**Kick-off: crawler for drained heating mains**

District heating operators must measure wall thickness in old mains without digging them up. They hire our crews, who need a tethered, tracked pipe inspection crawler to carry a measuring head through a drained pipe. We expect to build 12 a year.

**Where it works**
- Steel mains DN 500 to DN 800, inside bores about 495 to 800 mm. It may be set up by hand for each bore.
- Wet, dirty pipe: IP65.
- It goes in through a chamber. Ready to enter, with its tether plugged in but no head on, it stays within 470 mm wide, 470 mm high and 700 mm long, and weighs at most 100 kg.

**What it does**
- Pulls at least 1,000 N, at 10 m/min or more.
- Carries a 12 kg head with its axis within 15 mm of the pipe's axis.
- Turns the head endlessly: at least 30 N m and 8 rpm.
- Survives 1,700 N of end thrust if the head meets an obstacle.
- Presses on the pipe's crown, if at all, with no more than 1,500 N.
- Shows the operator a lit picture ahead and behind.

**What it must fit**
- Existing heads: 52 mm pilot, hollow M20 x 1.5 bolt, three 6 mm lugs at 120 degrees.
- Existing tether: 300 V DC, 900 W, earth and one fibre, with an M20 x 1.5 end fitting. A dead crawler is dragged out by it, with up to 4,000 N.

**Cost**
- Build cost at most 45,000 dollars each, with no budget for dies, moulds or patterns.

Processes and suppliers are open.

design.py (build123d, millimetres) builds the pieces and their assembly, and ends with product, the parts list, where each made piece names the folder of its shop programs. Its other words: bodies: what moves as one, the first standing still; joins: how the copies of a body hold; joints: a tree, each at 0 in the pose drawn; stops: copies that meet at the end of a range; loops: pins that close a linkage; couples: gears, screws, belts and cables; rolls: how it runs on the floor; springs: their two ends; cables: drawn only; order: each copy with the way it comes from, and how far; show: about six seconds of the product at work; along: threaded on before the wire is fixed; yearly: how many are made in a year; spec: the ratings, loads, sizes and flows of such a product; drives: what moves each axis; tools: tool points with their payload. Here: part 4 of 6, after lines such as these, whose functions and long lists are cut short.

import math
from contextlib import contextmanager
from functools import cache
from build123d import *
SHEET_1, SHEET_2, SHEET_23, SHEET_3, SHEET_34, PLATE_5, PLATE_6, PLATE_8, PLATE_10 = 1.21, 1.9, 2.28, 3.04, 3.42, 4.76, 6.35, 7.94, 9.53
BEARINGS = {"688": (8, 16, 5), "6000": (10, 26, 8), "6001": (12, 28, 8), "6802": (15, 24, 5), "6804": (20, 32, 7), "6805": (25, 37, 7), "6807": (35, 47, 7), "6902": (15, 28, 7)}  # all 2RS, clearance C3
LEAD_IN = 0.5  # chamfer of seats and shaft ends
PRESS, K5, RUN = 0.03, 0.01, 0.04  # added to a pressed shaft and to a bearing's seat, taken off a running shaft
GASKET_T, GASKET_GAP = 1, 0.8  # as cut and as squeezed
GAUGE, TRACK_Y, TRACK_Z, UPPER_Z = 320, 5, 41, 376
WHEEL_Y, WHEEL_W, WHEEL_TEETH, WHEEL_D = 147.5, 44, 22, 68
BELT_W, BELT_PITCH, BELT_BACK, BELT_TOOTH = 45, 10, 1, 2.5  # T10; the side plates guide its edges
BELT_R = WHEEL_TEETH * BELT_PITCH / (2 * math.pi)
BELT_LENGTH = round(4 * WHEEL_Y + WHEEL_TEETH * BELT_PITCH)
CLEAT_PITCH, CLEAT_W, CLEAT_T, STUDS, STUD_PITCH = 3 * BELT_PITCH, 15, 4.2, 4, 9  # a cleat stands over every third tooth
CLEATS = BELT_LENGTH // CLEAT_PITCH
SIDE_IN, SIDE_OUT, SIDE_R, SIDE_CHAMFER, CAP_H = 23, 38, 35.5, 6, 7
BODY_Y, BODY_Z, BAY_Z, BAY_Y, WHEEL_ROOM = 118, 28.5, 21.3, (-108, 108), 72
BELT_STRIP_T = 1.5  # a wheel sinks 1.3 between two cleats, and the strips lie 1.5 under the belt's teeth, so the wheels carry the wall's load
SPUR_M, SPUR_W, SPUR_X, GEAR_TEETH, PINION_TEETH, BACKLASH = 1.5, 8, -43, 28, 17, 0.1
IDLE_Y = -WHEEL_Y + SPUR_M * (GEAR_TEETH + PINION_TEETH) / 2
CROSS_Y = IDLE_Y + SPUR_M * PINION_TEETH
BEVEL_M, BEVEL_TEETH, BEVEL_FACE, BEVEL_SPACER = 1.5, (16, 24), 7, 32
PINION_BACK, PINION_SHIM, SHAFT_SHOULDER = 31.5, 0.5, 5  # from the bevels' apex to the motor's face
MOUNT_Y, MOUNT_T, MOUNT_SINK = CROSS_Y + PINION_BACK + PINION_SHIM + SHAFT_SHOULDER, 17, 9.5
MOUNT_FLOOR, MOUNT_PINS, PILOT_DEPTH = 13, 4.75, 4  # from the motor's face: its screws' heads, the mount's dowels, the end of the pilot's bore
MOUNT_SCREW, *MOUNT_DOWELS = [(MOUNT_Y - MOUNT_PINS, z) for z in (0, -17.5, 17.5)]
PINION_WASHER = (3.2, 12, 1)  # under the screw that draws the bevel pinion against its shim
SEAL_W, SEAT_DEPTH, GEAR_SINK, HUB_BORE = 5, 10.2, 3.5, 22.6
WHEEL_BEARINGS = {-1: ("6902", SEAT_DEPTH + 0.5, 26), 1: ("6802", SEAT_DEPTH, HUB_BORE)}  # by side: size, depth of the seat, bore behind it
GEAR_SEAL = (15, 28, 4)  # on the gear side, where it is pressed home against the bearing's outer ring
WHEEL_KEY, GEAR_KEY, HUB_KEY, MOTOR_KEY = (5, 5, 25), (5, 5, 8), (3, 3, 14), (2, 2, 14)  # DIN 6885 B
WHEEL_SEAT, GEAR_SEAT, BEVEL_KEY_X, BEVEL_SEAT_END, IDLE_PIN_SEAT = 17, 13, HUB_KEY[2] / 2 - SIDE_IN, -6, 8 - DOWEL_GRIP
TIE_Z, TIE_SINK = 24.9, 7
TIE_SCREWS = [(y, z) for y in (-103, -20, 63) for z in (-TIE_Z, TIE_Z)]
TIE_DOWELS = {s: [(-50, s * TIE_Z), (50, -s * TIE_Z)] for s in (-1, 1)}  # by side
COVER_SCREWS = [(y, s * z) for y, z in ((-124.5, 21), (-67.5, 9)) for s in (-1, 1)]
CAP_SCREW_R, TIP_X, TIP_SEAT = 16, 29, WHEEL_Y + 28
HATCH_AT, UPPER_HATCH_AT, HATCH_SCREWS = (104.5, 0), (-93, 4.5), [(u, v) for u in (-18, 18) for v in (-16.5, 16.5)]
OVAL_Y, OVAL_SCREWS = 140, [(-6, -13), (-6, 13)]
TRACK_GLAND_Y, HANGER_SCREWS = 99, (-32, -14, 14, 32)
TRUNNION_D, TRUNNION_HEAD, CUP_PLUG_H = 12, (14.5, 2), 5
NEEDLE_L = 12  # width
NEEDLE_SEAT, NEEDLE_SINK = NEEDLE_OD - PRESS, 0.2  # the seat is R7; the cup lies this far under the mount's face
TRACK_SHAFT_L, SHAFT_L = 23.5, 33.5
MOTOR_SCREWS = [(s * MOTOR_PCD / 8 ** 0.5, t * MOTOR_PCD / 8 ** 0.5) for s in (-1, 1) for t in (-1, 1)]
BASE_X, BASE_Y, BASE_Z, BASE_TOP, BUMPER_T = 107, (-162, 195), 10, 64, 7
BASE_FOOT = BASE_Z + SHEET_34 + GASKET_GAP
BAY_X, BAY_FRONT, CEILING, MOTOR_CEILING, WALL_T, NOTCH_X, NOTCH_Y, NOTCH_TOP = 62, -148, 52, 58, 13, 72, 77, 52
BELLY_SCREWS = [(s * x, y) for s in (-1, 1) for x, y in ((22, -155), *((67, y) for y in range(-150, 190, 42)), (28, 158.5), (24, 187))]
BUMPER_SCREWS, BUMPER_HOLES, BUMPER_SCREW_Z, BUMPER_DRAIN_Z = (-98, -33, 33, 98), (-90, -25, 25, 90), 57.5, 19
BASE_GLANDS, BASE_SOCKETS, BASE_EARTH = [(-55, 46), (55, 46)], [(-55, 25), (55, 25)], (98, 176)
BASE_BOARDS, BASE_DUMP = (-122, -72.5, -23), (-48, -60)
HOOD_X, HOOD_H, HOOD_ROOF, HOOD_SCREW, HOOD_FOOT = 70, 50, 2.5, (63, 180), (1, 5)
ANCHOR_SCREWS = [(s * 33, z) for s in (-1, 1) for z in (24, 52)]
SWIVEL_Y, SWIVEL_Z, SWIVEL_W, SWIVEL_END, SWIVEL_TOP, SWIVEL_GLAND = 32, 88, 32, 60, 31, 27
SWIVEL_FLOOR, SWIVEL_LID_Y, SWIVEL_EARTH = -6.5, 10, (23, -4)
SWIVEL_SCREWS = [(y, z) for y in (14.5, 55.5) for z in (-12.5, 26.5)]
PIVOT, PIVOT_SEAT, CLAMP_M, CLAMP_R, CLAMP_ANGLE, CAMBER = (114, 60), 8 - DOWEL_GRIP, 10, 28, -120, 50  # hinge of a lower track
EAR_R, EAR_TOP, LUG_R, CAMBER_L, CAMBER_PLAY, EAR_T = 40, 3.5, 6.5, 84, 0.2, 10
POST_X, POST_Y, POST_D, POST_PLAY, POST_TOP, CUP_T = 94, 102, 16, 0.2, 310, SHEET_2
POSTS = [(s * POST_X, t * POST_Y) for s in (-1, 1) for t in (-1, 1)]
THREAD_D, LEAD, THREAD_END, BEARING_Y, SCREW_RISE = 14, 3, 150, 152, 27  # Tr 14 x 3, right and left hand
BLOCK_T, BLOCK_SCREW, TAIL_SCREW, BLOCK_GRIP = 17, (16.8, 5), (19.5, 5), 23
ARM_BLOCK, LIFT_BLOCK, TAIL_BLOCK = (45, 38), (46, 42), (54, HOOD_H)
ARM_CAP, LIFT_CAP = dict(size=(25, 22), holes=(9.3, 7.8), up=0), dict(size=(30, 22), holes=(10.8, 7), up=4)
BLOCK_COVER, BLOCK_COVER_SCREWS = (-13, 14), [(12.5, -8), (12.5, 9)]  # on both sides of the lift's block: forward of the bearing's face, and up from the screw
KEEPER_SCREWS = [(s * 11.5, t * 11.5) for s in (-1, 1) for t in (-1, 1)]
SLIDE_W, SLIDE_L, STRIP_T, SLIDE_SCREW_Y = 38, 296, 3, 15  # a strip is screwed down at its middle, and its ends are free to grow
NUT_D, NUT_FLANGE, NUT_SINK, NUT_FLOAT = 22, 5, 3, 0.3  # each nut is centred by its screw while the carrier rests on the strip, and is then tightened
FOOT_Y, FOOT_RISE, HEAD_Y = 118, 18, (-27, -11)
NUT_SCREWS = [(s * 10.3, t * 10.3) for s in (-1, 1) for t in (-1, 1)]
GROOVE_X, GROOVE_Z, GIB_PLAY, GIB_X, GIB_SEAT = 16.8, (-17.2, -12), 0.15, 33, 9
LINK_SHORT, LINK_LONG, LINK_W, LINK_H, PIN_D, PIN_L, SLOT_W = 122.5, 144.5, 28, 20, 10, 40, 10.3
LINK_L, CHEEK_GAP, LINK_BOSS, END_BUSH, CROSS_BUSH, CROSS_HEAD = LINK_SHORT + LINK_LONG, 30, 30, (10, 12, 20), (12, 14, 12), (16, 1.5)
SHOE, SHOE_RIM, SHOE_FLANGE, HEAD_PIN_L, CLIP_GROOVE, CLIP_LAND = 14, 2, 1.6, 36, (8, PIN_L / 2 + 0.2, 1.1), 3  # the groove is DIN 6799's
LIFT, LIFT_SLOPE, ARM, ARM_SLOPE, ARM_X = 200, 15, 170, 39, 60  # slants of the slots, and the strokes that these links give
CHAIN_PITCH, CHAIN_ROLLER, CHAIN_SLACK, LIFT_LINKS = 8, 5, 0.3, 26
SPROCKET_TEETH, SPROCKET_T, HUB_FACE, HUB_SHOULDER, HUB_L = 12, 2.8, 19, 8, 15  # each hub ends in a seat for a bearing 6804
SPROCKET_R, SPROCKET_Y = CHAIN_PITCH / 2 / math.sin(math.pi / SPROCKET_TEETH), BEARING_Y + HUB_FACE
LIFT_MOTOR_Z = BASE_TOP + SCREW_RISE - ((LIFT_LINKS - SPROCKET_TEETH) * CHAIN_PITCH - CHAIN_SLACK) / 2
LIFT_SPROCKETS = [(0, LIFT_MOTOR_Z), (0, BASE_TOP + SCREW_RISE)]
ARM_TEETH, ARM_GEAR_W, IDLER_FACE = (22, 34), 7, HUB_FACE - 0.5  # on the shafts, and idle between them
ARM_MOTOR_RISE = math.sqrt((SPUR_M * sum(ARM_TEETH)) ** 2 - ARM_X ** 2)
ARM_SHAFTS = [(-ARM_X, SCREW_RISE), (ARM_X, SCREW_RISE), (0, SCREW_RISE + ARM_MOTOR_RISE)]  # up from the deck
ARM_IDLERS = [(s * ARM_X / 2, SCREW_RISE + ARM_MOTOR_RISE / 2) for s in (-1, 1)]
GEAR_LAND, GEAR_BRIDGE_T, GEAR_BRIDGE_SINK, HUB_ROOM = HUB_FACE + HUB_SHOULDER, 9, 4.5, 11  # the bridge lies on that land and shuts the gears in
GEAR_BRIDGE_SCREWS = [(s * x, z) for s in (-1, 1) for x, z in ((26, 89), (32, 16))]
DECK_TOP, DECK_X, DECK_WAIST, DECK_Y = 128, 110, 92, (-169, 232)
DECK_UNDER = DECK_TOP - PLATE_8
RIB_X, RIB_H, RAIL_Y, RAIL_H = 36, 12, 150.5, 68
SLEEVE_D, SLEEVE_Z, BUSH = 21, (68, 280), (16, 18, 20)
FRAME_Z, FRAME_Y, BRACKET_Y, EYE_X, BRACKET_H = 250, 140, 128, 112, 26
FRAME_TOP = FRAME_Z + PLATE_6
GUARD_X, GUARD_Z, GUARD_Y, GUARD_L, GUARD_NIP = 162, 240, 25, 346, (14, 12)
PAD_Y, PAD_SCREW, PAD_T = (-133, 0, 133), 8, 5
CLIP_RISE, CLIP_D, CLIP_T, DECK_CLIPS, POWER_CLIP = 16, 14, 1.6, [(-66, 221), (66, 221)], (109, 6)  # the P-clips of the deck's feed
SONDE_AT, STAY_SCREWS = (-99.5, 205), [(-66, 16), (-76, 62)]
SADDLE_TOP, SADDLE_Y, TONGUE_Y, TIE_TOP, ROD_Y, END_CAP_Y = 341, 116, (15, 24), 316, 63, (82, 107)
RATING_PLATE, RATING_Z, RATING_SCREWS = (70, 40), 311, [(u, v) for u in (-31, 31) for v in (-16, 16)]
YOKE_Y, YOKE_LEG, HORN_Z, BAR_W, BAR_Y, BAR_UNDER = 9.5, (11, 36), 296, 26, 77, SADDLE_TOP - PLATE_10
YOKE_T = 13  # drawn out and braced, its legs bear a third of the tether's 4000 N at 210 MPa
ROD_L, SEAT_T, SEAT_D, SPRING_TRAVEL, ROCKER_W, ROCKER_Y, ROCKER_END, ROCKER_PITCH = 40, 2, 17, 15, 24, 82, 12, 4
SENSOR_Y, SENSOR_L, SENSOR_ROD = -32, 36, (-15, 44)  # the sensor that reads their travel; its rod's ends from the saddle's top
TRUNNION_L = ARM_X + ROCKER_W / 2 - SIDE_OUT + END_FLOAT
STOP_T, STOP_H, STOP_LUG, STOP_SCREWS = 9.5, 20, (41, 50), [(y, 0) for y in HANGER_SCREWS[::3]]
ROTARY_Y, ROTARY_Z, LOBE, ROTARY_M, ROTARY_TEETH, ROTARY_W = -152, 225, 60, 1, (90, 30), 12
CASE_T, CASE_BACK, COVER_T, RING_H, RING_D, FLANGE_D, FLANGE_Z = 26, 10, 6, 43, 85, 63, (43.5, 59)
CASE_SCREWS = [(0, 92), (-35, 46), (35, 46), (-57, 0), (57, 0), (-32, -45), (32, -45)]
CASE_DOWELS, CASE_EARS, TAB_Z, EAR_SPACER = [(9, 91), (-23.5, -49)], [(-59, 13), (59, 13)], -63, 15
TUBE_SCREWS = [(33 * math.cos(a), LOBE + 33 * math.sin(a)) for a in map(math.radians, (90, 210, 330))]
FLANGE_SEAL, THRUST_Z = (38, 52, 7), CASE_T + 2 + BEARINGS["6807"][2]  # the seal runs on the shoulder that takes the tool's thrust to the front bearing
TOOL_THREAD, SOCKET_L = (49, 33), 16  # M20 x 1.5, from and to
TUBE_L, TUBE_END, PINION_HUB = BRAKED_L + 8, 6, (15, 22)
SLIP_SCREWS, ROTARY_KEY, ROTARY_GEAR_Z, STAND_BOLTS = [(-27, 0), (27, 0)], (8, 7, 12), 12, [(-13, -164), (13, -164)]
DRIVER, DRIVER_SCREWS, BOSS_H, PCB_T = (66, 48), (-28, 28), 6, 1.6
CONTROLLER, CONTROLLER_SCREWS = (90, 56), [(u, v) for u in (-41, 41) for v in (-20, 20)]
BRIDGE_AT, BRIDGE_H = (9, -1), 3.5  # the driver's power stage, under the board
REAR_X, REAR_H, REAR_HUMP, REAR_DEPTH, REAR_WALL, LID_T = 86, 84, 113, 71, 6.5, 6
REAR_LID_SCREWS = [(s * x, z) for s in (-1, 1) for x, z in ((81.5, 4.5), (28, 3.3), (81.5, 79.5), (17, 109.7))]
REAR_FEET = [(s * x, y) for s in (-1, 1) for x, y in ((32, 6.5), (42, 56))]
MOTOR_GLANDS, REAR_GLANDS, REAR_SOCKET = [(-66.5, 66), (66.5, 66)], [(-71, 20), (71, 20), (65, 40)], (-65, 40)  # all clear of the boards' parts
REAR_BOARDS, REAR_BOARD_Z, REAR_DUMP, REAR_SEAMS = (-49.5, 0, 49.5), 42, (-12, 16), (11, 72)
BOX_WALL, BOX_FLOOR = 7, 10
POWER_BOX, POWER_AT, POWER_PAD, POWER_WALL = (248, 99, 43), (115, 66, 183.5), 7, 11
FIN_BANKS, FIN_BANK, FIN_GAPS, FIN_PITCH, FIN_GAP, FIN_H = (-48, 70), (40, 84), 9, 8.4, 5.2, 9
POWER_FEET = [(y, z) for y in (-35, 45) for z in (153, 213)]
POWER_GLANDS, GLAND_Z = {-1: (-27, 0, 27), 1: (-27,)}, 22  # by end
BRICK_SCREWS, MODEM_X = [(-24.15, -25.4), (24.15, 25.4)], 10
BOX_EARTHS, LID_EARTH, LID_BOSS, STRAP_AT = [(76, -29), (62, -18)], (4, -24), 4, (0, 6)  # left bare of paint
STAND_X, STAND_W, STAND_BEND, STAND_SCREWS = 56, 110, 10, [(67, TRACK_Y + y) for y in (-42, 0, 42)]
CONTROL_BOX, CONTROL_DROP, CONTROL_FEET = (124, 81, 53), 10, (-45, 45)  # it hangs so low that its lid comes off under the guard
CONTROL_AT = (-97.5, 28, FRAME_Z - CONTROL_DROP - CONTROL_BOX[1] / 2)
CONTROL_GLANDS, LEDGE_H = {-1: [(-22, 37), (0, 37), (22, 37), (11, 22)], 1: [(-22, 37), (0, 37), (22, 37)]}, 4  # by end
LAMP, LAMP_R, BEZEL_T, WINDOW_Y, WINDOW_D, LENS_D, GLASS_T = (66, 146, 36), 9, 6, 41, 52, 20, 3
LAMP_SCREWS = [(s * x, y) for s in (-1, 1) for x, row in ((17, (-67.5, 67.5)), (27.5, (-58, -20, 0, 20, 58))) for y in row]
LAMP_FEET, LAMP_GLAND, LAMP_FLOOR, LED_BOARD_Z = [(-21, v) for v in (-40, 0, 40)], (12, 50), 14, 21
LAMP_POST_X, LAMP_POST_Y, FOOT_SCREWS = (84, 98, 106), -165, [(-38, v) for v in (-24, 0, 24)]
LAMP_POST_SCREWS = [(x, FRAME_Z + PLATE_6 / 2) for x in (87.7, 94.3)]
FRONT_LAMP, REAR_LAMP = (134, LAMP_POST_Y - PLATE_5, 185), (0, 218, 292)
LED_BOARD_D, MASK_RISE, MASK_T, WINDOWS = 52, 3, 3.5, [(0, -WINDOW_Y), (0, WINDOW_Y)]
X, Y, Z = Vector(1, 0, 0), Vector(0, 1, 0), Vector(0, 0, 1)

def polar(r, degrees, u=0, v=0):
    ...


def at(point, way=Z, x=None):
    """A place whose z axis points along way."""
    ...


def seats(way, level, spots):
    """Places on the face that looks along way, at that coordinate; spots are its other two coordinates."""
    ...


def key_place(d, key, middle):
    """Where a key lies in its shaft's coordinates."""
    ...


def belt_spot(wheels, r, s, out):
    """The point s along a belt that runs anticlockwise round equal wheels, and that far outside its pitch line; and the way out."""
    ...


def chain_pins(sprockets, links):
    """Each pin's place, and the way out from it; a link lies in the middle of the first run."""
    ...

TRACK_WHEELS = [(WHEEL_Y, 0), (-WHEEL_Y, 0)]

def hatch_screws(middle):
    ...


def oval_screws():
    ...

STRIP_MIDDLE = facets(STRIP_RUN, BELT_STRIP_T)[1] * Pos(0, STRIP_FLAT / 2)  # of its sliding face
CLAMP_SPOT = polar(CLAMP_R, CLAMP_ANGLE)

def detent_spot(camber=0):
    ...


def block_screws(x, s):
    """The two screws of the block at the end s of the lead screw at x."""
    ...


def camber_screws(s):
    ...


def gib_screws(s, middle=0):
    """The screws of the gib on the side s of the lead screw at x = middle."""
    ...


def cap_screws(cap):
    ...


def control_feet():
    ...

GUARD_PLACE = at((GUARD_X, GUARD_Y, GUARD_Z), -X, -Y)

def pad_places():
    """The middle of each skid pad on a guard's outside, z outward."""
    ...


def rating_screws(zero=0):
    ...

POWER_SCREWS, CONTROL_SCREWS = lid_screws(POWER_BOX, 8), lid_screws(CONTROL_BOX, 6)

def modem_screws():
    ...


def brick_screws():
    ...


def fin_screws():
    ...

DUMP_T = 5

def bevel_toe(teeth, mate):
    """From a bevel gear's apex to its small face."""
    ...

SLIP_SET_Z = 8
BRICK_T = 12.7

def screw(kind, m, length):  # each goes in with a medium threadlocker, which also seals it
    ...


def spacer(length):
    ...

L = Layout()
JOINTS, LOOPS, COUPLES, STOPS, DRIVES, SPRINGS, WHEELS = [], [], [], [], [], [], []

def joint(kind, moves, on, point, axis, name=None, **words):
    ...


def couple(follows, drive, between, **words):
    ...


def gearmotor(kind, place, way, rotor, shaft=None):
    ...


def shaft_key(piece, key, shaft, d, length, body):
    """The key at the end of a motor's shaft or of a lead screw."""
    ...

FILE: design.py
def track(name, upper=False):
    """One track module, on the body of that name; returns a call that fits its gear cover and gland."""
    sprocket, idler, idle, cross, rotor = (f"{name} {part}" for part in ("sprocket", "idler", "idle gear", "cross shaft", "motor"))
    across = lambda x, y, way=X, turn=Z: at((x, y, 0), way, turn)
    body = L.fit("Track body", Location())
    with L.group(f"{name} drive", X):
        face = at((0, MOUNT_Y, 0), -Y, Z)
        mount = L.fit("Motor mount", at((0, MOUNT_Y, 0), -Y))
        for s in (-1, 1):
            L.fit("Dowel 4x16", seats(s * X, s * (SIDE_IN - 8), MOUNT_DOWELS), s * X, 20, join=("press", mount))
        race = face * Pos(0, 0, MOUNT_T - NEEDLE_SINK - NEEDLE_L)
        needles = L.copies("Needle cup", race) + L.copies("Needle cage", race, rotor)
        L.put(needles, -Y, 30)
        L.press((needles[0], mount))
        motor = gearmotor("Track", face, Y, rotor)
        L.screws("Cap screw", 4, 20, seats(-Y, MOUNT_Y - MOUNT_FLOOR, MOTOR_SCREWS))
        L.fit("Pinion shim", face * Pos(0, 0, SHAFT_SHOULDER), -Y, 40, rotor)
        shaft_key("Motor key", MOTOR_KEY, face, 8, TRACK_SHAFT_L, rotor)
        pinion = L.fit("Bevel pinion", at((0, CROSS_Y, 0), Y, Z), -Y, body=rotor)
        toe = at((0, CROSS_Y + bevel_toe(*BEVEL_TEETH), 0), -Y)
        L.fit("Pinion washer", toe, -Y, 20, rotor)
        L.screws("Button screw", 3, 8, [toe * Pos(0, 0, PINION_WASHER[2])], rotor)
    for s in (-1, 1):
        L.fit("Dowel 4x16", seats(s * X, s * (SIDE_IN - 8), TIE_DOWELS[s]), s * X, 20, join=("press", body))

    def side(s, piece):
        plate = L.fit(piece, Location())
        size, depth, _ = WHEEL_BEARINGS[s]
        wheel_bearing = L.bearing(size, across(s * (SIDE_IN + depth), -WHEEL_Y, -s * X), -s * X, sprocket, name, plate)
        seal, sink = ("Gear seal", depth - BEARINGS[size][2] - GEAR_SEAL[2]) if s < 0 else ("Wheel seal", 0)
        L.fit(seal, across(s * (SIDE_IN + sink), -WHEEL_Y, s * X), -s * X, join=("press", plate))
        L.seal(plate, body)
        if upper:
            L.fit("Trunnion", at((s * SIDE_OUT, 0, 0), s * X), -s * X, join=("press", plate))
        elif s < 0:
            L.fit("Cup plug", at((CUP_PLUG_H + LEAD_IN - SIDE_OUT, 0, 0), -X), -X, 20, join=("press", plate))
        return plate, wheel_bearing[0], L.bearing("6000", across(s * SIDE_IN, CROSS_Y, s * X), -s * X, cross, name, plate)[0]

    with L.group(f"{name} gear side", -X):
        inner_plate, wheel_ring, cross_ring = side(-1, "Gear plate")
        L.fit("Dowel 8x20", across(SPUR_X - 0.3, IDLE_Y), -X, join=("press", inner_plate))
        cross_place = across(0, CROSS_Y, X, Y)
        cross_shaft = L.fit("Pinion shaft", cross_place, -X, 90, cross, ("press", cross_ring))
        L.fit("Hub key", cross_place * key_place(10, HUB_KEY, BEVEL_KEY_X), Y, 20, cross)
        bevel_wheel = L.fit("Bevel wheel", across(0, CROSS_Y, -X, Y), X, 70, cross, ("press", cross_shaft))
        L.fit(spacer(BEVEL_SPACER), across(SIDE_IN - BEVEL_SPACER, CROSS_Y), X, 50, cross)
    L.seal(mount, inner_plate)
    L.screws("Cap screw", 4, 12, seats(-X, MOUNT_SINK - SIDE_OUT, [MOUNT_SCREW]))
    L.fit("Belt strip", [at((0, 0, s * (BODY_Z + BELT_STRIP_T)), -s * Z) * STRIP_MIDDLE.inverse() for s in (-1, 1)], X)
    with L.group(f"{name} front wheel", X):
        hub = across(0, -WHEEL_Y)
        shaft = L.fit("Drive shaft", hub, body=sprocket, join=("press", wheel_ring))
        L.fit("Wheel key", hub * key_place(WHEEL_SEAT, WHEEL_KEY, 0), Z, 20, sprocket)
        wheel = L.fit("Drive wheel", hub, X, 80, sprocket, ("press", shaft))
    with L.group(f"{name} rear wheel", X):
        rear = L.fit("Idler wheel", across(0, WHEEL_Y, X, Y), body=idler)
        first = L.bearing("6001", across(-WHEEL_W / 2, WHEEL_Y), -X, name, idler, rear)
        axle = L.fit("Idler axle", across(0, WHEEL_Y, X, Y), X, 90, join=("press", first[0]))
        L.press((L.bearing("6001", across(WHEEL_W / 2, WHEEL_Y, -X), X, name, idler, rear)[0], axle))
    spots = [belt_spot(TRACK_WHEELS, BELT_R, (2 * WHEEL_Y + BELT_PITCH + k * CLEAT_PITCH) % BELT_LENGTH, BELT_BACK) for k in range(CLEATS)]
    belt = L.copies("Track belt", Location()) + L.copies("Cleat", [at((0, *p), Vector(0, *polar(1, a)), X) for p, a in spots])
    L.put(belt, X)
    with L.group(f"{name} outer side", X):
        plate, wheel_ring, cross_ring = side(1, "Upper plate" if upper else "Outer plate")
    L.press((wheel_ring, shaft), (cross_ring, cross_shaft))
    L.screws("Cap screw", 4, 60, seats(X, SIDE_OUT - TIE_SINK, TIE_SCREWS))
    L.screws("Cap screw", 5, 30, seats(Y, TIP_SEAT, [(s * TIP_X, 0) for s in (-1, 1)]))
    L.screws("Cap screw", 5, 8, seats(-Y, -TIP_SEAT, [(s * TIP_X, 0) for s in (-1, 1)]))
    L.fit("Circlip 15", across(SIDE_IN + SEAT_DEPTH + 0.05, -WHEEL_Y), X, 20, sprocket, ("snap", shaft))
    L.fit("Gear key", hub * key_place(GEAR_SEAT, GEAR_KEY, SPUR_X + GEAR_KEY[2] / 2), -X, 20, sprocket)
    gear = L.fit("Wheel gear", across(SPUR_X, -WHEEL_Y), -X, 30, sprocket, ("press", shaft))
    with L.group(f"{name} idle gear set", -X, 30):
        idle_gear = L.fit("Idle gear", across(SPUR_X, IDLE_Y, X, Y), body=idle)
        L.fit("Idle bush", across(SPUR_X, IDLE_Y), X, 20, idle, ("press", idle_gear))
    L.seal(L.fit("Hub cap", at((SIDE_OUT, -WHEEL_Y, 0), X), X, 30), plate)
    L.screws("Flat screw", 3, 12, seats(X, SIDE_OUT + CAP_H, [(-WHEEL_Y, s * CAP_SCREW_R) for s in (-1, 1)]))
    if upper:
        for s in (-1, 1):
            L.fit("Axle cover", at((s * SIDE_OUT, OVAL_Y, 0), s * X), s * X, 30)
            L.screws("Flat screw", 3, 8, seats(s * X, s * (SIDE_OUT + SHEET_3), oval_screws()))
    hatch = UPPER_HATCH_AT if upper else HATCH_AT
    L.seal(L.fit("Hatch", at((SIDE_OUT, *hatch), X), X, 30), plate)
    L.screws("Flat screw", 3, 8, seats(X, SIDE_OUT + SHEET_3, hatch_screws(hatch)))

    def close():
        L.seal(L.fit("Gear cover", at((-SIDE_OUT, 0, 0), -X), -X, 30), inner_plate)
        L.screws("Flat screw", 3, 12, seats(-X, -SIDE_OUT - CAP_H, COVER_SCREWS))
        L.fit("Gland M12" if upper else "Elbow gland", at((-SIDE_OUT, TRACK_GLAND_Y, 0), -X), -X, 30)

    axis = X * L.way(X)[0]  # every track's wheels count about the crawler's +x
    for part, y in ((sprocket, -WHEEL_Y), (idler, WHEEL_Y), (idle, IDLE_Y), (cross, CROSS_Y)):
        joint("hinge", part, name, (0, y, 0), axis)
    couple(idler, sprocket, [rear, wheel], belt=belt[0])
    couple(idle, sprocket, [idle_gear, gear], ratio=-GEAR_TEETH / PINION_TEETH)
    couple(cross, idle, [cross_shaft, idle_gear], ratio=-1)
    couple(rotor, cross, [pinion, bevel_wheel], ratio=-axis.X * BEVEL_TEETH[1] / BEVEL_TEETH[0])
    # The brake slips before the gearhead sees its 9 N m, so a towed track rolls at 500 to 650 N, and its keys and bearings bear no more than in driving.
    DRIVES.append({"joint": sprocket, "by": motor, "rated": 14, "peak": 20, "speed": 325, "brake": True})  # 6.2 N m x 1.5 x 28 / 17 x 0.92
    WHEELS.extend([] if upper else [[sprocket, wheel]])
    return close


def chain_shafts():
    """The place of each of the lift's shafts at the bearings' face, turned so that its sprocket takes the chain's rollers."""
    ways = [polar(1, min(chain_pins(LIFT_SPROCKETS, LIFT_LINKS), key=lambda pin: math.dist(pin[0], centre))[1]) for centre in LIFT_SPROCKETS]
    return [at((x, BEARING_Y, z), Y, Vector(u, 0, v)) for (x, z), (u, v) in zip(LIFT_SPROCKETS, ways)]


def gear_shafts(k):
    """The same for the arm's motor, and the idler and the screw on one side, turned so that their teeth mesh."""
    centres, teeth, turns = (ARM_SHAFTS[2], ARM_IDLERS[k], ARM_SHAFTS[k]), (*ARM_TEETH, ARM_TEETH[0]), [-90]
    line = math.degrees(math.atan2(-ARM_MOTOR_RISE, ARM_SHAFTS[k][0]))
    for driving, driven in zip(teeth, teeth[1:]):
        turns.append(line + 180 + (180 - (turns[-1] - line) * driving) / driven)
    return [at((x, BEARING_Y, DECK_TOP + z), Y) * Rot(0, 0, -turn) for (x, z), turn in zip(centres, turns)]


def lead_screw(name, tail, leads=True):
    """A screw with its two carriers and nuts, built aside; leads: its motor's turning is worked out from it."""
    x, _, z = tail.position
    shaft = L.fit("Lead screw", tail * Pos(0, 0, -BEARING_Y), body=f"{name} screw")
    joint("hinge", f"{name} screw", L.body, (x, 0, z), Y)
    for s, end in ((-1, "front"), (1, "rear")):
        body, place = f"{name} {end} carrier", Pos(x, s * FOOT_Y, z) * Rot(0, 0, 90 + s * 90)
        L.fit("Carrier", place, s * Y, 120, body)
        flange = place * at((0, HEAD_Y[0], 0), -Y)
        nut = L.fit("Lead nut", flange, s * Y, 100, body)
        L.screws("Cap screw", 3, 8, [flange * Pos(*spot, NUT_FLANGE - NUT_SINK) for spot in NUT_SCREWS], body)
        joint("slide", body, L.body, (x, s * FOOT_Y, z), -s * Y)
        if leads and s < 0:
            couple(f"{name} screw", body, [shaft, nut], ratio=-360 / LEAD, unit=True)
        else:
            couple(body, f"{name} screw", [nut, shaft], ratio=-LEAD / 360, unit=True)
    L.seal(L.fit("Seal sleeve", tail * Pos(0, 0, THREAD_END - BEARING_Y), Y, 50, f"{name} screw"), shaft)
    return shaft


def fixed_bearing(x, z, screw_body, housing):
    """The lip seal, and behind it the bearing that takes a lead screw's thrust both ways; returns its inner ring."""
    face = at((x, BEARING_Y, z), Y)
    inner = L.bearing("6000", face * Pos(0, 0, SEAL_W), Y, screw_body, L.body, housing)[0]
    L.fit("Bearing keeper", face * Pos(0, 0, WALL_T), Y, 70)
    L.screws("Flat screw", 3, 8, [face * Pos(*spot, WALL_T + SHEET_23) for spot in KEEPER_SCREWS])
    L.fit("Screw seal", face, -Y, 30, join=("press", housing))
    return inner


def keyed_hub(piece, shaft, body, shoulder=SHAFT_SHOULDER):
    """A sprocket or gear, drawn against a spacer by a screw in the shaft's end."""
    L.fit(spacer(HUB_FACE - shoulder), shaft * Pos(0, 0, shoulder), Y, 80, body)
    shaft_key("Hub key", HUB_KEY, shaft, 10, SHAFT_L, body)
    name = L.fit(piece, shaft * Pos(0, 0, HUB_FACE), Y, 70, body)
    L.fit("End washer", shaft * Pos(0, 0, HUB_FACE + HUB_L), Y, 50, body)
    L.screws("Button screw", 4, 8, [shaft * Pos(0, 0, HUB_FACE + HUB_L + 1)], body)
    return name

def front_block(piece, cap_piece, cap, x, z, screw_body, shaft):
    place = at((x, -BEARING_Y, z), -Y)
    with L.group(f"{screw_body} block", -Y):
        block = L.fit(piece, place)
        L.press((L.bearing("688", place, Y, screw_body, L.body, block)[0], shaft))
        L.fit(cap_piece, place * Pos(0, 0, BLOCK_T), -Y, 20)
        L.screws("Button screw", 3, 6, [place * Pos(*spot, BLOCK_T + SHEET_2) for spot in cap_screws(cap)])
    L.screws("Cap screw", 4, 30, seats(Z, z - SCREW_RISE + BLOCK_GRIP, block_screws(x, -1)))


def scissor(name, geometry, x, top, outward=1):
    """Two links, pinned across each other and to their carriers; returns a call that puts their heads in the slots of top."""
    cross, links, out = (x, 0, geometry.cross_z), [], outward * X
    with L.group(f"{name} scissor", Z, 300):
        for s, end in ((-1, "front"), (1, "rear")):
            body, rising = f"{name} {end} link", math.degrees(geometry.angle)
            place = Pos(cross) * Rot(0, 0, 90 + s * 90) * Rot(rising + 180 * (geometry.lower == LINK_SHORT), 0, 0)
            with L.group(f"{body} set", None if s < 0 else X, 60), L.within(place, body):
                links.append(L.fit("Link", Location()))
                L.fit("End bush", seats(X, -END_BUSH[2] / 2, [(-LINK_LONG, 0), (LINK_SHORT, 0)]), X, 30, join=("press", links[-1]))
                if s < 0:
                    L.fit("Cross pin", at((0, 0, 0), X), -X, join=("press", links[-1]))
                else:
                    L.fit("Cross bush", at((-0.3, 0, 0), -X), X, 30, join=("press", links[-1]))
            joint("hinge", body, f"{name} {end} carrier", (x, s * FOOT_Y, geometry.foot_z), X)
    LOOPS.append({"between": [f"{name} front link", f"{name} rear link"], "at": list(cross), "axis": [1, 0, 0]})
    for s, end in ((-1, "front"), (1, "rear")):
        with L.within(at((x, s * FOOT_Y, geometry.foot_z), -out, -outward * Y), f"{name} {end} carrier"):
            pin = L.fit("Foot pin", Location(), -Z, 45)
            L.fit("Pin clip", [Rot(0, turn, 0) * Pos(0, 0, CLIP_GROOVE[1] + 0.05) for turn in (0, 180)], Y, 15, join=("snap", pin))

    def heads():
        (y, z), (end_y, end_z) = geometry.head, geometry.slot_end
        for s, end in ((1, "front"), (-1, "rear")):
            body, centre, along = f"{name} {end} shoes", (x, s * y, z), Vector(0, s * (end_y - y), end_z - z).normalized()
            L.fit("Head pin", at(centre, X), out, 39, body)
            for way in (-out, out):
                place = at(centre, way, along)
                shoe = L.fit("Shoe", place, way, 9, body)
                behind_power_box = name == "lift" and s > 0 and way.X > 0
                L.screws("Flat screw", 4, 10, [place * Pos(0, 0, PIN_L / 2 + SHOE_FLANGE)], body, [80 * X, 120 * Y] if behind_power_box else None)
            joint("slide", body, top, centre, along)
            LOOPS.append({"between": [body, f"{name} {end} link"], "at": list(centre), "axis": [1, 0, 0]})
        return shoe

    return heads


def driver(place, wall):
    L.fit("Gap pad", place * Pos(*BRIDGE_AT, -BOSS_H), Plane(place).z_dir, 60, join=("glue", wall))
    L.fit("Driver board", place, Plane(place).z_dir, 60)
    L.screws("Button screw", 3, 6, [place * Pos(u, 0, PCB_T) for u in DRIVER_SCREWS])


def brake_resistor(place):
    L.fit("Brake resistor", place, Plane(place).z_dir, 60)
    L.screws("Button screw", 3, 10, [place * Pos(0, 0, DUMP_T)])


def earth_lug(place):
    L.fit("Earth lug", place, Plane(place).z_dir, 40)
    L.screws("Button screw", 4, 6, [place * Pos(0, 0, 0.8)])


def cable_clip(place):
    L.fit("Cable clip", place, Plane(place).z_dir, 30)
    L.screws("Button screw", 4, 8, [place * Pos(0, 0, CLIP_T)])


def track_connector(place):
    L.put(L.copies("Track socket", place) + L.copies("Track plug", place), Plane(place).z_dir, 10)


def slide_strip(x, z):
    L.fit("Slide strip", Pos(x, 0, z), Z, 20)
    L.screws("Flat screw", 3, 6, seats(Z, z + STRIP_T, [(x, s * SLIDE_SCREW_Y) for s in (-1, 1)]))


def gibs(piece, x, z, way):
    for s in (-1, 1):
        with L.within(Pos(x, 0, z) * Rot(0, 0, 90 - s * 90)):
            L.fit(piece, Location(), way)
        L.screws("Cap screw", 5, 16, seats(Z, z + GIB_SEAT, gib_screws(s, x)))


def lamp(name, place, foot=False):
    with L.within(place):
        with L.group(name, Z):
            housing = L.fit("Lamp housing", Location())
            L.fit("Camera", Pos(0, 0, LAMP_FLOOR - 4), Z, join=("glue", housing))  # bedded in silicone
            for piece, z in (("LED board", LED_BOARD_Z), ("LED mask", LED_BOARD_Z + PCB_T)):
                L.fit(piece, seats(Z, z, WINDOWS), Z)
            L.screws("Button screw", 3, 14, seats(Z, LED_BOARD_Z + PCB_T + MASK_RISE + MASK_T, WINDOWS))
            L.fit("Lamp gasket", Pos(0, 0, LAMP[2]), Z)
            with L.within(Pos(0, 0, LAMP[2] + GASKET_GAP)):
                with L.group(f"{name} front", Z):
                    bezel = L.fit("Lamp bezel", Location())
                    L.fit("Lamp glass", seats(Z, 0, WINDOWS), -Z, 20, join=("glue", bezel))  # bedded in silicone
                    L.fit("Camera glass", Location(), -Z, 20, join=("glue", bezel))
                L.screws("Cap screw", 3, 8, seats(Z, BEZEL_T - 3, LAMP_SCREWS))
            L.fit("Gland M12", seats(-Z, 0, [LAMP_GLAND]), -Z, 30)
            if foot:
                L.fit("Lamp foot", Pos(0, 0, -PLATE_5), -Z, 30)
                L.screws("Button screw", 5, 10, seats(-Z, -PLATE_5, LAMP_FEET))
        if foot:
            L.screws("Flat screw", 4, 10, seats(Z, 0, FOOT_SCREWS))
        else:
            L.screws("Button screw", 5, 12, seats(-Z, -PLATE_6, LAMP_FEET))


BASE_DRIVERS = [at((0, y, CEILING - BOSS_H), -Z) for y in BASE_BOARDS]
BASE_RESISTOR, BASE_LUG = at((*BASE_DUMP, CEILING), -Z, Y), at((*BASE_EARTH, BASE_TOP), Z, Y)
LOWER_SOCKETS = [at((x, BASE_Y[1], z), Y, X * x) for x, z in BASE_SOCKETS]


def base():
    hull, z = L.fit("Base", Location()), BASE_TOP + SCREW_RISE
    motor_end, screw_end = chain_shafts()
    motor = gearmotor("Screw", at((0, BEARING_Y, LIFT_MOTOR_Z), Y, -Z), [-(SHAFT_L + 1) * Y, -70 * Z], "lift motor", motor_end)
    L.fit(screw("Button screw", 4, 20), seats(Y, BEARING_Y + WALL_T, [(u, LIFT_MOTOR_Z + v) for u, v in MOTOR_SCREWS]), Y, 60)
    small = keyed_hub("Sprocket", motor_end, "lift motor")
    for place in BASE_DRIVERS:
        driver(place, hull)
    brake_resistor(BASE_RESISTOR)
    earth_lug(BASE_LUG)
    slide_strip(0, BASE_TOP)
    with L.group("lift screw set", Z):
        shaft = lead_screw("lift", screw_end)
        with L.group("tail block set", Y):
            block = L.fit("Tail block", at((0, BEARING_Y, z), Y, -X))
            L.press((fixed_bearing(0, z, "lift screw", block), shaft))
        large = keyed_hub("Sprocket", screw_end, "lift screw", WALL_T)
    L.seal(block, hull)
    L.screws("Cap screw", 4, 30, seats(Z, BASE_TOP + BLOCK_GRIP, block_screws(0, 1)))
    front_block("Lift block", "Lift cap", LIFT_CAP, 0, z, "lift screw", shaft)
    for s in (-1, 1):
        side = s * LIFT_BLOCK[0] / 2
        L.fit("Block cover", at((side + SHEET_2 * (s > 0), -BEARING_Y, z), -X, -Y), s * X, 20)
        L.screws("Button screw", 3, 6, seats(s * X, side + s * SHEET_2, [(-BEARING_Y - u, z + v) for u, v in BLOCK_COVER_SCREWS]))
    gibs("Lift gib", 0, BASE_TOP, [5 * X, 60 * Z])
    couple("lift motor", "lift screw", [small, large], belt=L.fit("Lift chain", Pos(0, SPROCKET_Y, 0), in_place="threaded"))
    with L.group("bearing plug set", Y):
        place = at((0, SPROCKET_Y + HUB_SHOULDER, LIFT_MOTOR_Z), Y)
        plug = L.fit("Bearing plug", place)
        L.press((L.bearing("6804", place, -Y, "lift motor", "base", plug)[0], small))
    L.seal(plug, hull)
    DRIVES.append({"joint": "lift", "by": motor, "rated": 780, "peak": 1120, "speed": 9})  # folded, where the leverage is least; the speed is the mean
    L.fit("Belly gasket", Pos(0, 0, BASE_FOOT - GASKET_T), -Z)
    L.fit("Belly plate", Pos(0, 0, BASE_Z), -Z)
    L.screws("Flat screw", 4, 10, seats(-Z, BASE_Z, BELLY_SCREWS))
    L.fit("Bumper", at((0, BASE_Y[0], 0), -Y), -Y)
    L.screws("Cap screw", 4, 10, seats(-Y, BASE_Y[0] - BUMPER_T + 4, [(x, BUMPER_SCREW_Z) for x in BUMPER_SCREWS]))
    L.seal(L.fit("Lift hood", Pos(0, BEARING_Y + WALL_T, BASE_TOP), Z), hull, block)
    L.screws("Cap screw", 4, 30, seats(Z, BASE_TOP + BLOCK_GRIP, [(s * HOOD_SCREW[0], HOOD_SCREW[1]) for s in (-1, 1)]))
    L.fit("Gland M12", seats(Y, BASE_Y[1], BASE_GLANDS), Y, 30)
    for place in LOWER_SOCKETS:
        track_connector(place)
    L.fit("Spring cup", seats(Z, BASE_TOP, POSTS), Z, 20)
    L.fit("Post", [at((*post, BASE_TOP + CUP_T), Z, Y) for post in POSTS], Z)
    L.fit("Deck spring", seats(Z, BASE_TOP + CUP_T, POSTS), Z, 260)
    SPRINGS.extend({"copy": f"Deck spring-{k + 1}", "from": ["base", [*post, BASE_TOP + CUP_T]], "to": ["deck", [*post, DECK_UNDER]]} for k, post in enumerate(POSTS))


SWIVEL_LUG = at((SWIVEL_FLOOR, *SWIVEL_EARTH), X, Z)


def anchor():
    outside = SWIVEL_W / 2 + PLATE_8
    with L.within(Pos(0, BASE_Y[1], 0)):
        with L.group("anchor", Y):  # TIG welded
            plate = L.fit("Anchor plate", at((0, PLATE_10, 0), -Y))
            L.fit("Anchor cheek", seats(X, SWIVEL_W / 2, [(0, 0)]) + seats(X, -outside, [(0, 0)]), Y, join=("weld", plate))
        L.seal(plate, "Base-1")
        L.screws("Cap screw", 6, 20, seats(Y, PLATE_10, ANCHOR_SCREWS))
        with L.within(Pos(0, SWIVEL_Y, SWIVEL_Z)):
            with L.group("tether end", Y):  # set to the tether's slant, and clamped by both bolts
                swivel = L.fit("Swivel", Location())
                L.fit("Gland M12", at((0, SWIVEL_GLAND, SWIVEL_TOP)), Z, 30)
                plug = at((0, SWIVEL_END, 0), Y)
                L.put(L.copies("Tether plug", plug) + L.copies("Tether boot", plug), Y)
                earth_lug(SWIVEL_LUG)
                L.seal(L.fit("Swivel lid", at((SWIVEL_W / 2 - SHEET_23, 0, 0), X), X, 30), swivel)
                L.screws("Flat screw", 3, 6, seats(X, SWIVEL_W / 2, SWIVEL_SCREWS))
            for s in (-1, 1):
                L.fit("Washer M8", at((s * outside, 0, 0), s * X), s * X, 20)
                L.screws("Hex bolt", 8, 20, [at((s * (outside + 1.6), 0, 0), s * X)])


def lower_track(name, s):
    hinge, half = Pos(s * PIVOT[0], TRACK_Y, PIVOT[1]) * Rot(0, 0, 90 - s * 90), CAMBER_L / 2
    module = Pos(s * GAUGE / 2, TRACK_Y, TRACK_Z) * Rot(0, 90 - s * 90, 0)
    with L.group(f"{name} with hanger", s * X, 120):
        with L.within(module, name):
            close = track(name)
        with L.within(hinge):
            hanger = L.fit("Camber hanger", Location(), -X, body=name)
            L.screws("Flat screw", 6, 16, seats(-X, 0, [(y, TRACK_Z - PIVOT[1]) for y in HANGER_SCREWS]), name)
            with L.group(f"{name} camber block", -X, 60):
                block = L.fit("Camber block", Location())
                L.fit("Ball plunger", seats(Y, half - CAMBER_PLAY / 2, [detent_spot()]), -Y, CAMBER_L + 5)
            rear, ear = s * Y, s * (half + EAR_T)  # the bolt's head is at the crawler's rear
            L.fit("Dowel 8x24", at((0, ear, 0), -rear), rear, 30, join=("press", block))
            L.fit("Dowel 8x35", at((0, -ear - s * PLATE_10, 0), rear), -rear, 40, join=("press", block))
            L.fit("Camber nut", at((0, -ear + PLATE_10 * (s < 0), 0), -Y), [-11 * rear, -60 * X])
        with L.within(module, name):
            close()
        with L.within(hinge):
            L.fit("Washer M10", seats(rear, ear, [CLAMP_SPOT]), rear, 20)
            bolt = L.screws("Cap screw", CLAMP_M, 120, seats(rear, ear + 2 * s, [CLAMP_SPOT]))
            joint("hinge", name, "base", (0, 0, 0), -Y, f"{name} camber", range=[0, CAMBER], holds_by=[hanger, block])
            STOPS.extend({"joint": f"{name} camber", "at": end, "between": [hanger, bolt]} for end in (0, CAMBER))
    L.screws("Flat screw", 6, 25, seats(Z, BASE_TOP, camber_screws(s)))


POWER_PLACE, CONTROL_PLACE = at(POWER_AT, X), at(CONTROL_AT, -X, -Y)
BOX_LUGS, STRAP_LUG, LID_LUG = seats(Z, BOX_FLOOR, BOX_EARTHS), at((POWER_BOX[0] / 2, *STRAP_AT), X, -Y), at((*LID_EARTH, POWER_BOX[2] - LID_BOSS), -Z)


def power_box():
    with L.group("power unit", Z, 300):
        with L.within(POWER_PLACE):
            half, top = POWER_BOX[0] / 2, POWER_BOX[2]
            L.fit("Power box", Location())
            L.fit("Modem", Pos(MODEM_X, 0, BOX_FLOOR), Z)
            L.screws("Button screw", 3, 8, seats(Z, BOX_FLOOR + 3, modem_screws()))
            for place in (*BOX_LUGS, STRAP_LUG):
                earth_lug(place)
            cable_clip(at((POWER_CLIP[0], POWER_BOX[1] / 2, POWER_CLIP[1]), Y, -X))
            for s, row in POWER_GLANDS.items():
                L.fit("Gland M12", seats(s * X, s * half, [(v, GLAND_Z) for v in row]), s * X, 30)
            L.fit("Power gasket", Pos(0, 0, top - GASKET_GAP), Z)
            with L.group("power lid set", Z):
                L.fit("Power lid", Pos(0, 0, top))
                L.fit("Converter", [at((x, 0, top), -Z) for x in FIN_BANKS], -Z, 30)
                L.screws("Cap screw", 3, 16, seats(-Z, top - BRICK_T, brick_screws()))
                earth_lug(LID_LUG)
                L.fit("Fin cover", [Pos(x, 0, top + LID_T + FIN_H) for x in FIN_BANKS], Z, 20)
                L.screws("Button screw", 3, 6, seats(Z, top + LID_T + FIN_H + SHEET_2, fin_screws()))
            L.screws("Button screw", 3, 12, seats(Z, top + LID_T, POWER_SCREWS))
        L.fit("Power stand", at((STAND_X, TRACK_Y, BASE_TOP), Z, -Y), -X)
        L.screws("Button screw", 6, 16, seats(-X, POWER_AT[0] - POWER_PAD - PLATE_6, POWER_FEET))
    L.screws("Cap screw", 6, 16, seats(Z, BASE_TOP + PLATE_6, STAND_SCREWS))


def deck_frame():
    """Doublers, ribs, rails and apron are MIG welded to the deck, whose top is then milled flat and tapped. Clamped on that face, it gets the stainless sleeves
    by short TIG seams with 309L, and the welded top frame. The sleeves are reamed through in a jig with the posts' pattern, and the frame is painted."""
    deck = L.fit("Deck", Pos(0, 0, DECK_UNDER))
    for s in (-1, 1):
        L.fit("Deck doubler", at((0, 0, DECK_UNDER - SHEET_3 * (s > 0)), s * Z, s * X), -Z, join=("weld", deck))
        L.fit("Deck rib", at((s * RIB_X - PLATE_5 / 2, 0, DECK_UNDER), X), -Z, join=("weld", deck))
        rail = L.fit("Lift rail", at((s * (CHEEK_GAP + PLATE_5) / 2 - PLATE_5 / 2, 0, DECK_TOP), X), Z, join=("weld", deck))
    L.fit("Deck apron", at((0, DECK_Y[1], DECK_UNDER), -Y), -Z, join=("weld", deck))
    sleeves = []
    for post in POSTS:
        sleeves.append(L.fit("Sleeve", Pos(*post, SLEEVE_Z[0]), Z, 80, join=("weld", deck)))
        L.fit("Sleeve collar", Pos(*post, DECK_TOP), Z, 170, join=("weld", deck))
    with L.group("top frame set", Z, 60):
        frame = L.fit("Top frame", Pos(0, 0, FRAME_Z))
        L.fit("Gearbox tab", [at((x, ROTARY_Y + EAR_SPACER + PLATE_8, ROTARY_Z + z), -Y) for x, z in CASE_EARS], -Z, join=("weld", frame))
        L.fit("Lamp bracket", at((0, REAR_LAMP[1], FRAME_TOP), -Y), Z, join=("weld", frame))
        for turn, guard_piece in ((Location(), "Left guard"), (Pos(0, 2 * GUARD_Y, 0) * Rot(0, 0, 180), "Right guard")):
            s, brackets = 1 if guard_piece == "Left guard" else -1, []
            for y in (-BRACKET_Y, BRACKET_Y):
                brackets.append(L.fit("Guard bracket", at((0, y + s * PLATE_6 / 2, FRAME_TOP), -s * Y, s * X), Z, join=("weld", frame)))
                L.fit("Lifting eye", at((s * EYE_X - PLATE_6 / 2, y, FRAME_TOP), X), Z, join=("weld", brackets[-1], frame))
            L.fit(guard_piece, turn * GUARD_PLACE, s * X + Z, join=("weld", *brackets))
    L.joins += [[sleeve, frame, "weld"] for sleeve in sleeves]
    lamp_post = L.fit("Lamp post", at((0, LAMP_POST_Y + PLATE_6, DECK_TOP), -Y), -Y, join=("weld", deck))
    L.screws("Button screw", 3, 12, seats(-Y, LAMP_POST_Y, LAMP_POST_SCREWS))
    L.fit("Lamp rib", at((LAMP_POST_X[0] + SHEET_3, LAMP_POST_Y, DECK_TOP), -X, -Y), -Y, join=("weld", lamp_post))
    for post, sleeve in zip(POSTS, sleeves):
        for z, way in ((SLEEVE_Z[0] + BUSH[2], -Z), (SLEEVE_Z[0], -Z), (SLEEVE_Z[1] - BUSH[2], Z)):
            L.fit("Post bush", Pos(*post, z), way, 50, join=("press", sleeve))
    for k, place in enumerate(pad_places()):
        with L.within(turn * GUARD_PLACE * place):
            L.fit("Skid pad", Location(), Z, 20)
            for spot in ((-PAD_SCREW, 0), (PAD_SCREW, 0)):  # from front to rear, so the spanner has a free way from behind
                L.screws("Flat screw", 3, 12, seats(Z, PAD_T, [spot]))
                L.fit("Lock nut M3", seats(-Z, -SHEET_23, [spot]), -Z if k < 2 * len(PAD_Y) else [-5 * Z, -16 * Y], 6)
    return rail


ARMS = (("right arm", -1), ("left arm", 1))
REAR_LID = at((0, BEARING_Y + REAR_DEPTH + GASKET_GAP, DECK_TOP), -Y)
REAR_DRIVERS = [REAR_LID * at((x, REAR_BOARD_Z, BOSS_H), Z, Y) for x in REAR_BOARDS]
REAR_RESISTOR = at((REAR_DUMP[0], BEARING_Y + GEAR_LAND, DECK_TOP + REAR_DUMP[1]), Y)
UPPER_SOCKET = at((REAR_SOCKET[0], BEARING_Y + REAR_SOCKET[1], DECK_TOP + REAR_H), Z, Y)


def arm_drive():
    z, shafts, gears, idlers = DECK_TOP + SCREW_RISE, [], [], []
    inside, motor_end = lambda y, spots: seats(Y, BEARING_Y + y, [(u, DECK_TOP + v) for u, v in spots]), gear_shafts(0)[0]
    for _, s in ARMS:
        slide_strip(s * ARM_X, DECK_TOP)
        gibs("Arm gib", s * ARM_X, DECK_TOP, [20 * Z, -12 * X])
    with L.group("arm drive", Y, 450):
        box = L.fit("Rear box", Pos(0, BEARING_Y, DECK_TOP))
        L.fit("Dowel 8x24", inside(IDLER_FACE - 11, ARM_IDLERS), Y, 70, join=("press", box))
        brake_resistor(REAR_RESISTOR)
        motor = gearmotor("Screw", at((0, BEARING_Y, z + ARM_MOTOR_RISE), Y, -Z), -Y, "arm motor", motor_end)
        L.screws("Button screw", 4, 20, seats(Y, BEARING_Y + WALL_T, [(u, z + ARM_MOTOR_RISE + v) for u, v in MOTOR_SCREWS]))
        L.seal(motor[0], box)
        pinion = keyed_hub("Screw gear", motor_end, "arm motor")
        for k, (name, s) in enumerate(ARMS):
            _, pin, end = gear_shafts(k)
            inner = fixed_bearing(s * ARM_X, z, f"{name} screw", box)
            with L.group(f"{name} screw set", -Y):
                shafts.append(lead_screw(name, end, leads=s < 0))
            L.press((inner, shafts[-1]))
            gears.append(keyed_hub("Screw gear", end, f"{name} screw", WALL_T))
            with L.group(f"{name} idler set", Y), L.within(pin * Pos(0, 0, IDLER_FACE), f"{name} idler"):
                idlers.append(L.fit("Arm idler", Location()))
                L.fit("Idle bush", Location(), Z, 20, join=("press", idlers[-1]))
                joint("hinge", f"{name} idler", "deck", (0, 0, 0), Z)
        with L.group("gear bridge set", Y):
            bridge = L.fit("Gear bridge", Pos(0, BEARING_Y, DECK_TOP))
            L.press((L.bearing("6804", motor_end * Pos(0, 0, GEAR_LAND), -Y, "arm motor", "deck", bridge)[0], pinion))
        L.seal(bridge, box)
        L.screws("Cap screw", 4, 12, inside(GEAR_LAND + GEAR_BRIDGE_T - GEAR_BRIDGE_SINK, GEAR_BRIDGE_SCREWS))
        L.fit("Rear gasket", REAR_LID * Pos(0, 0, GASKET_GAP - GASKET_T), Y)
        with L.group("rear lid set", Y):
            lid = L.fit("Rear lid", REAR_LID)
            for place in REAR_DRIVERS:
                driver(place, lid)
        L.screws("Button screw", 3, 12, [REAR_LID * place for place in seats(-Z, -LID_T, REAR_LID_SCREWS)])
        L.fit("Gland M12", seats(Z, DECK_TOP + REAR_H, [(x, BEARING_Y + y) for x, y in REAR_GLANDS]), Z, 30)
        L.fit("Gland M12", seats(-Y, BEARING_Y, [(x, DECK_TOP + v) for x, v in MOTOR_GLANDS]), -Y, 12)
        track_connector(UPPER_SOCKET)
    L.screws("Button screw", 5, 14, seats(-Z, DECK_UNDER, [(x, BEARING_Y + y) for x, y in REAR_FEET]))
    for (name, s), shaft in zip(ARMS, shafts):
        front_block("Arm block", "Arm cap", ARM_CAP, s * ARM_X, z, f"{name} screw", shaft)
    down = -ARM_TEETH[0] / ARM_TEETH[1]
    couple("right arm idler", "right arm screw", [idlers[0], gears[0]], ratio=down)
    couple("arm motor", "right arm idler", [pinion, idlers[0]], ratio=1 / down)
    couple("left arm idler", "arm motor", [idlers[1], pinion], ratio=down)
    couple("left arm screw", "left arm idler", [gears[1], idlers[1]], ratio=1 / down)
    # The arm braces until the springs' sensor reads 800 N, half of their travel, and follows the wall from there.
    # From 14 mm of that travel its driver's comparator holds the phases to 0.85 A, which gives 1400 N where the leverage is greatest.
    DRIVES.append({"joint": "arm", "by": motor, "rated": 1900, "peak": 2750, "speed": 6.5})  # folded, where the leverage is least; the speed is the mean
    L.fit("Sonde", Pos(*SONDE_AT, DECK_TOP), Z)
    L.screws("Cap screw", 6, 16, seats(-Z, DECK_UNDER, [SONDE_AT]))
    with L.within(REAR_LID):
        L.fit("Sonde stay", Pos(0, 0, -LID_T - SHEET_3), -Z)
        L.screws("Button screw", 3, 6, seats(-Z, -LID_T - SHEET_3, STAY_SCREWS))


CONTROLLER_PLACE = at((0, 0, BOX_FLOOR + LEDGE_H), Z, -X)


def control_box():
    with L.group("control unit", [-6 * Z, -120 * X]), L.within(CONTROL_PLACE):
        L.fit("Control box", Location())
        L.fit("Controller board", CONTROLLER_PLACE, Z)
        L.screws("Button screw", 3, 6, seats(Z, BOX_FLOOR + LEDGE_H + PCB_T, CONTROLLER_SCREWS))
        for end, spots in CONTROL_GLANDS.items():
            L.fit("Gland M12", seats(-end * X, -end * CONTROL_BOX[0] / 2, spots), -end * X, 30)
    L.fit("Box spacer", seats(Z, FRAME_Z - CONTROL_DROP, control_feet()), -X, 20)
    L.screws("Button screw", 5, 25, seats(Z, FRAME_TOP, control_feet()))
    with L.within(CONTROL_PLACE):  # it is wired and closed where it hangs
        L.fit("Control gasket", Pos(0, 0, CONTROL_BOX[2]), [3 * Z, -3 * Y, 60 * Z])
        L.fit("Control lid", Pos(0, 0, CONTROL_BOX[2] + GASKET_GAP), [3 * Z, -3 * Y, 60 * Z])
        L.screws("Button screw", 3, 10, seats(Z, CONTROL_BOX[2] + GASKET_GAP + SHEET_23, CONTROL_SCREWS))


ROTARY_PLACE = at((0, ROTARY_Y, ROTARY_Z), -Y)


def rotary():
    L.fit("Gearbox stand", Pos(0, ROTARY_Y, DECK_TOP), -Y)
    L.fit("Washer M5", seats(Z, DECK_TOP + 7, STAND_BOLTS), Z, 20)
    L.screws("Hex bolt", 5, 16, seats(Z, DECK_TOP + 8, STAND_BOLTS))
    top, lobe = CASE_T + COVER_T, Pos(0, LOBE, 0) * Rot(0, 0, 90)
    with L.within(ROTARY_PLACE):
        with L.group("rotary drive", Z, 220):
            case = L.fit("Gear case", Location())
            rear = L.bearing("6805", Location(), -Z, "flange", "deck", case)
            motor = gearmotor("Rotary", lobe, -Z, "rotary motor")
            L.screws("Cap screw", 4, 12, seats(Z, CASE_BACK - 5, [(u, LOBE + v) for u, v in MOTOR_SCREWS]))
            L.fit(spacer(ROTARY_GEAR_Z - SHAFT_SHOULDER), lobe * Pos(0, 0, SHAFT_SHOULDER), Z, body="rotary motor")
            shaft_key("Hub key", HUB_KEY, lobe, 10, SHAFT_L, "rotary motor")
            pinion = L.fit("Rotary pinion", lobe * Pos(0, 0, ROTARY_GEAR_Z), Z, body="rotary motor")
            L.fit("Dowel 3x12", seats(Z, CASE_T - 7, CASE_DOWELS), Z, 20, join=("press", case))
            with L.group("flange set", Z):
                cover = L.fit("Case cover", Location())
                front = L.bearing("6807", Pos(0, 0, CASE_T + 2), Z, "flange", "deck", cover)
                L.press((L.bearing("6804", lobe * Pos(0, 0, ROTARY_GEAR_Z + PINION_HUB[0]), -Z, "rotary motor", "deck", cover)[0], pinion))
                L.fit("Flange seal", at((0, 0, THRUST_Z + FLANGE_SEAL[2]), -Z), Z, join=("press", cover))
                shaft = L.fit("Flange shaft", Location(), Z, 100, "flange", ("press", front[0]))
                L.fit("Rotary key", key_place(30, ROTARY_KEY, ROTARY_GEAR_Z + ROTARY_W / 2 - 0.5), X, 30, "flange")
                gear = L.fit("Rotary gear", Pos(0, 0, ROTARY_GEAR_Z), -Z, 60, "flange", ("press", shaft))
                L.fit("Tool socket", Pos(0, 0, CASE_T + 2 - SOCKET_L), Z, 60, "flange", ("glue", shaft))  # potted, which shuts the bore
            L.press((rear[0], shaft))
            L.seal(cover, case)
            L.screws("Button screw", 4, 14, seats(Z, top, CASE_SCREWS))
            L.fit("Circlip 25", Pos(0, 0, -1.25), -Z, 30, "flange", ("snap", shaft))
            ring_parts = L.copies("Slip ring stator", at((0, 0, 0), -Z)) + L.copies("Slip ring rotor", at((0, 0, 0), -Z), "flange")
            L.put(ring_parts, -Z)
            L.screws("Set screw", 4, 6, [at((0, 0, 0), -Z) * at((0, 16 - RUN / 2, SLIP_SET_Z), Y)], "flange")
            L.screws("Cap screw", 3, 10, seats(-Z, -4, SLIP_SCREWS))
            L.seal(L.fit("Motor tube", at((0, LOBE, 0), -Z, -X), -Z, 170), case)
            L.screws("Cap screw", 3, 10, seats(-Z, -4, TUBE_SCREWS))
            L.fit("Gland M12", at((0, LOBE, -TUBE_L), -Z), -Z, 30)
        L.fit("Washer M5", at((0, TAB_Z, CASE_T - 8)), Z, 20)
        L.screws("Cap screw", 5, 20, [at((0, TAB_Z, CASE_T - 7))])
        for x, z in CASE_EARS:
            L.fit("Ear spacer", Pos(x, z, -EAR_SPACER), math.copysign(1, x) * X, 15)
        L.screws("Cap screw", 5, 55, seats(Z, top, CASE_EARS))
        joint("hinge", "flange", "deck", (0, 0, FLANGE_Z[1]), Z, "tool rotation")
    couple("rotary motor", "tool rotation", [pinion, gear], ratio=-ROTARY_TEETH[0] / ROTARY_TEETH[1])
    DRIVES.append({"joint": "tool rotation", "by": motor, "rated": 35, "peak": 44, "speed": 60, "brake": True})

def saddle():
    """MIG welded in a jig; returns one of its slotted plates, and its tie."""
    cheeks, plate_at = [], lambda s, x: at((s * x, 0, SADDLE_TOP), s * X, s * Y)
    for _, s in ARMS:
        with L.group(f"saddle side {s + 2}", None if s < 0 else X):
            cheeks.append(L.fit("Saddle cheek", plate_at(1, s * (ARM_X - (CHEEK_GAP + PLATE_5) / 2) - PLATE_5 / 2)))
            tops = [L.fit("Saddle top", Pos(s * ARM_X, t * sum(END_CAP_Y) / 2, SADDLE_TOP - SHEET_3), s * X, join=("weld", cheeks[-1])) for t in (-1, 1)]
            plate = L.fit("Saddle plate", plate_at(s, ARM_X + CHEEK_GAP / 2), s * X, join=("weld", *tops))
    tie = L.fit("Saddle tie", at((0, YOKE_Y, 0), -Y), Z, join=("weld", *cheeks))
    for _, s in ARMS:
        outside = s * (ARM_X + CHEEK_GAP / 2 + PLATE_5)
        L.fit("Rating plate", at((outside, 0, RATING_Z), s * X), s * X, 20)
        L.screws("Button screw", 3, 6, seats(s * X, outside + s * SHEET_1, rating_screws()))
    return plate, tie


def riser():
    """The welded yoke with its springs, the rockers and the upper track; returns the yoke."""
    yoke, bars = L.fit("Yoke", at((0, YOKE_Y + YOKE_T, 0), -Y)), []
    rods = {s: [(s * ARM_X, t * ROD_Y) for t in (-1, 1)] for _, s in ARMS}
    for _, s in ARMS:
        bars.append(L.fit("Riser bar", Pos(s * ARM_X, 0, BAR_UNDER), Z, join=("weld", yoke)))
    for (_, s), bar in zip(ARMS, bars):
        L.fit("Spring seat", seats(Z, SADDLE_TOP, rods[s]), Z, 20, join=("press", bar))
        L.fit("Rocker spring", seats(Z, SADDLE_TOP + SEAT_T, rods[s]), Z, 20)
    with L.group("upper track with rockers", Z), L.within(Pos(0, 0, UPPER_Z)):
        with L.within(body="upper track"):
            track("upper track", upper=True)()
            for s in (-1, 1):
                stop = L.fit("Pitch stop", at((s * SIDE_OUT, 0, 0), s * X, s * Y), s * X, 30)
                L.screws("Flat screw", 6, 16, seats(s * X, s * (SIDE_OUT + STOP_T), STOP_SCREWS))
        for body, s in (("right rocker", -1), ("left rocker", 1)):
            with L.group(f"{body} set", s * X), L.within(body=body):
                rocker = L.fit("Rocker", Pos(s * ARM_X, 0, 0))
                L.fit("Rocker bush", at((s * (ARM_X - ROCKER_W / 2), 0, 0), s * X), -s * X, join=("press", rocker))
            L.fit("Trunnion cap", at((s * (SIDE_OUT + TRUNNION_L), 0, 0), s * X), s * X, 20, "upper track")
        joint("slide", "right rocker", "riser", (-ARM_X, 0, 0), -Z)
        joint("slide", "left rocker", "riser", (ARM_X, 0, 0), -Z, "upper springs", range=[0, SPRING_TRAVEL], after={"arm": 40})
        joint("hinge", "upper track", "left rocker", (ARM_X, 0, 0), X, "upper pitch", range=[-ROCKER_PITCH, ROCKER_PITCH], holds_by="load", after={"arm": 40})
        LOOPS.append({"between": ["right rocker", "upper track"], "at": L.point((-ARM_X, 0, 0)), "axis": [1, 0, 0]})
    for body, s in (("right rocker", -1), ("left rocker", 1)):
        rod = L.fit("Guide rod", seats(-Z, SADDLE_TOP + ROD_L, rods[s]), -Z, 70, body)
        SPRINGS.extend({"copy": f"Rocker spring-{s + 2 + k}", "from": ["riser", [*spot, SADDLE_TOP + SEAT_T]], "to": [body, [*spot, SADDLE_TOP + ROD_L]]} for k, spot in enumerate(rods[s]))
    sensor = Pos(ARM_X, SENSOR_Y, SADDLE_TOP)
    L.put(L.copies("Spring sensor", sensor) + L.copies("Sensor rod", sensor, "left rocker"), -Z, 70)
    STOPS.extend([{"joint": "upper springs", "at": 0, "between": [rod, "Spring seat-3"]}, {"joint": "upper springs", "at": SPRING_TRAVEL, "between": [rocker, bars[1]]},
                  *({"joint": "upper pitch", "at": s * ROCKER_PITCH, "between": [stop, rocker]} for s in (-1, 1))])
    return yoke
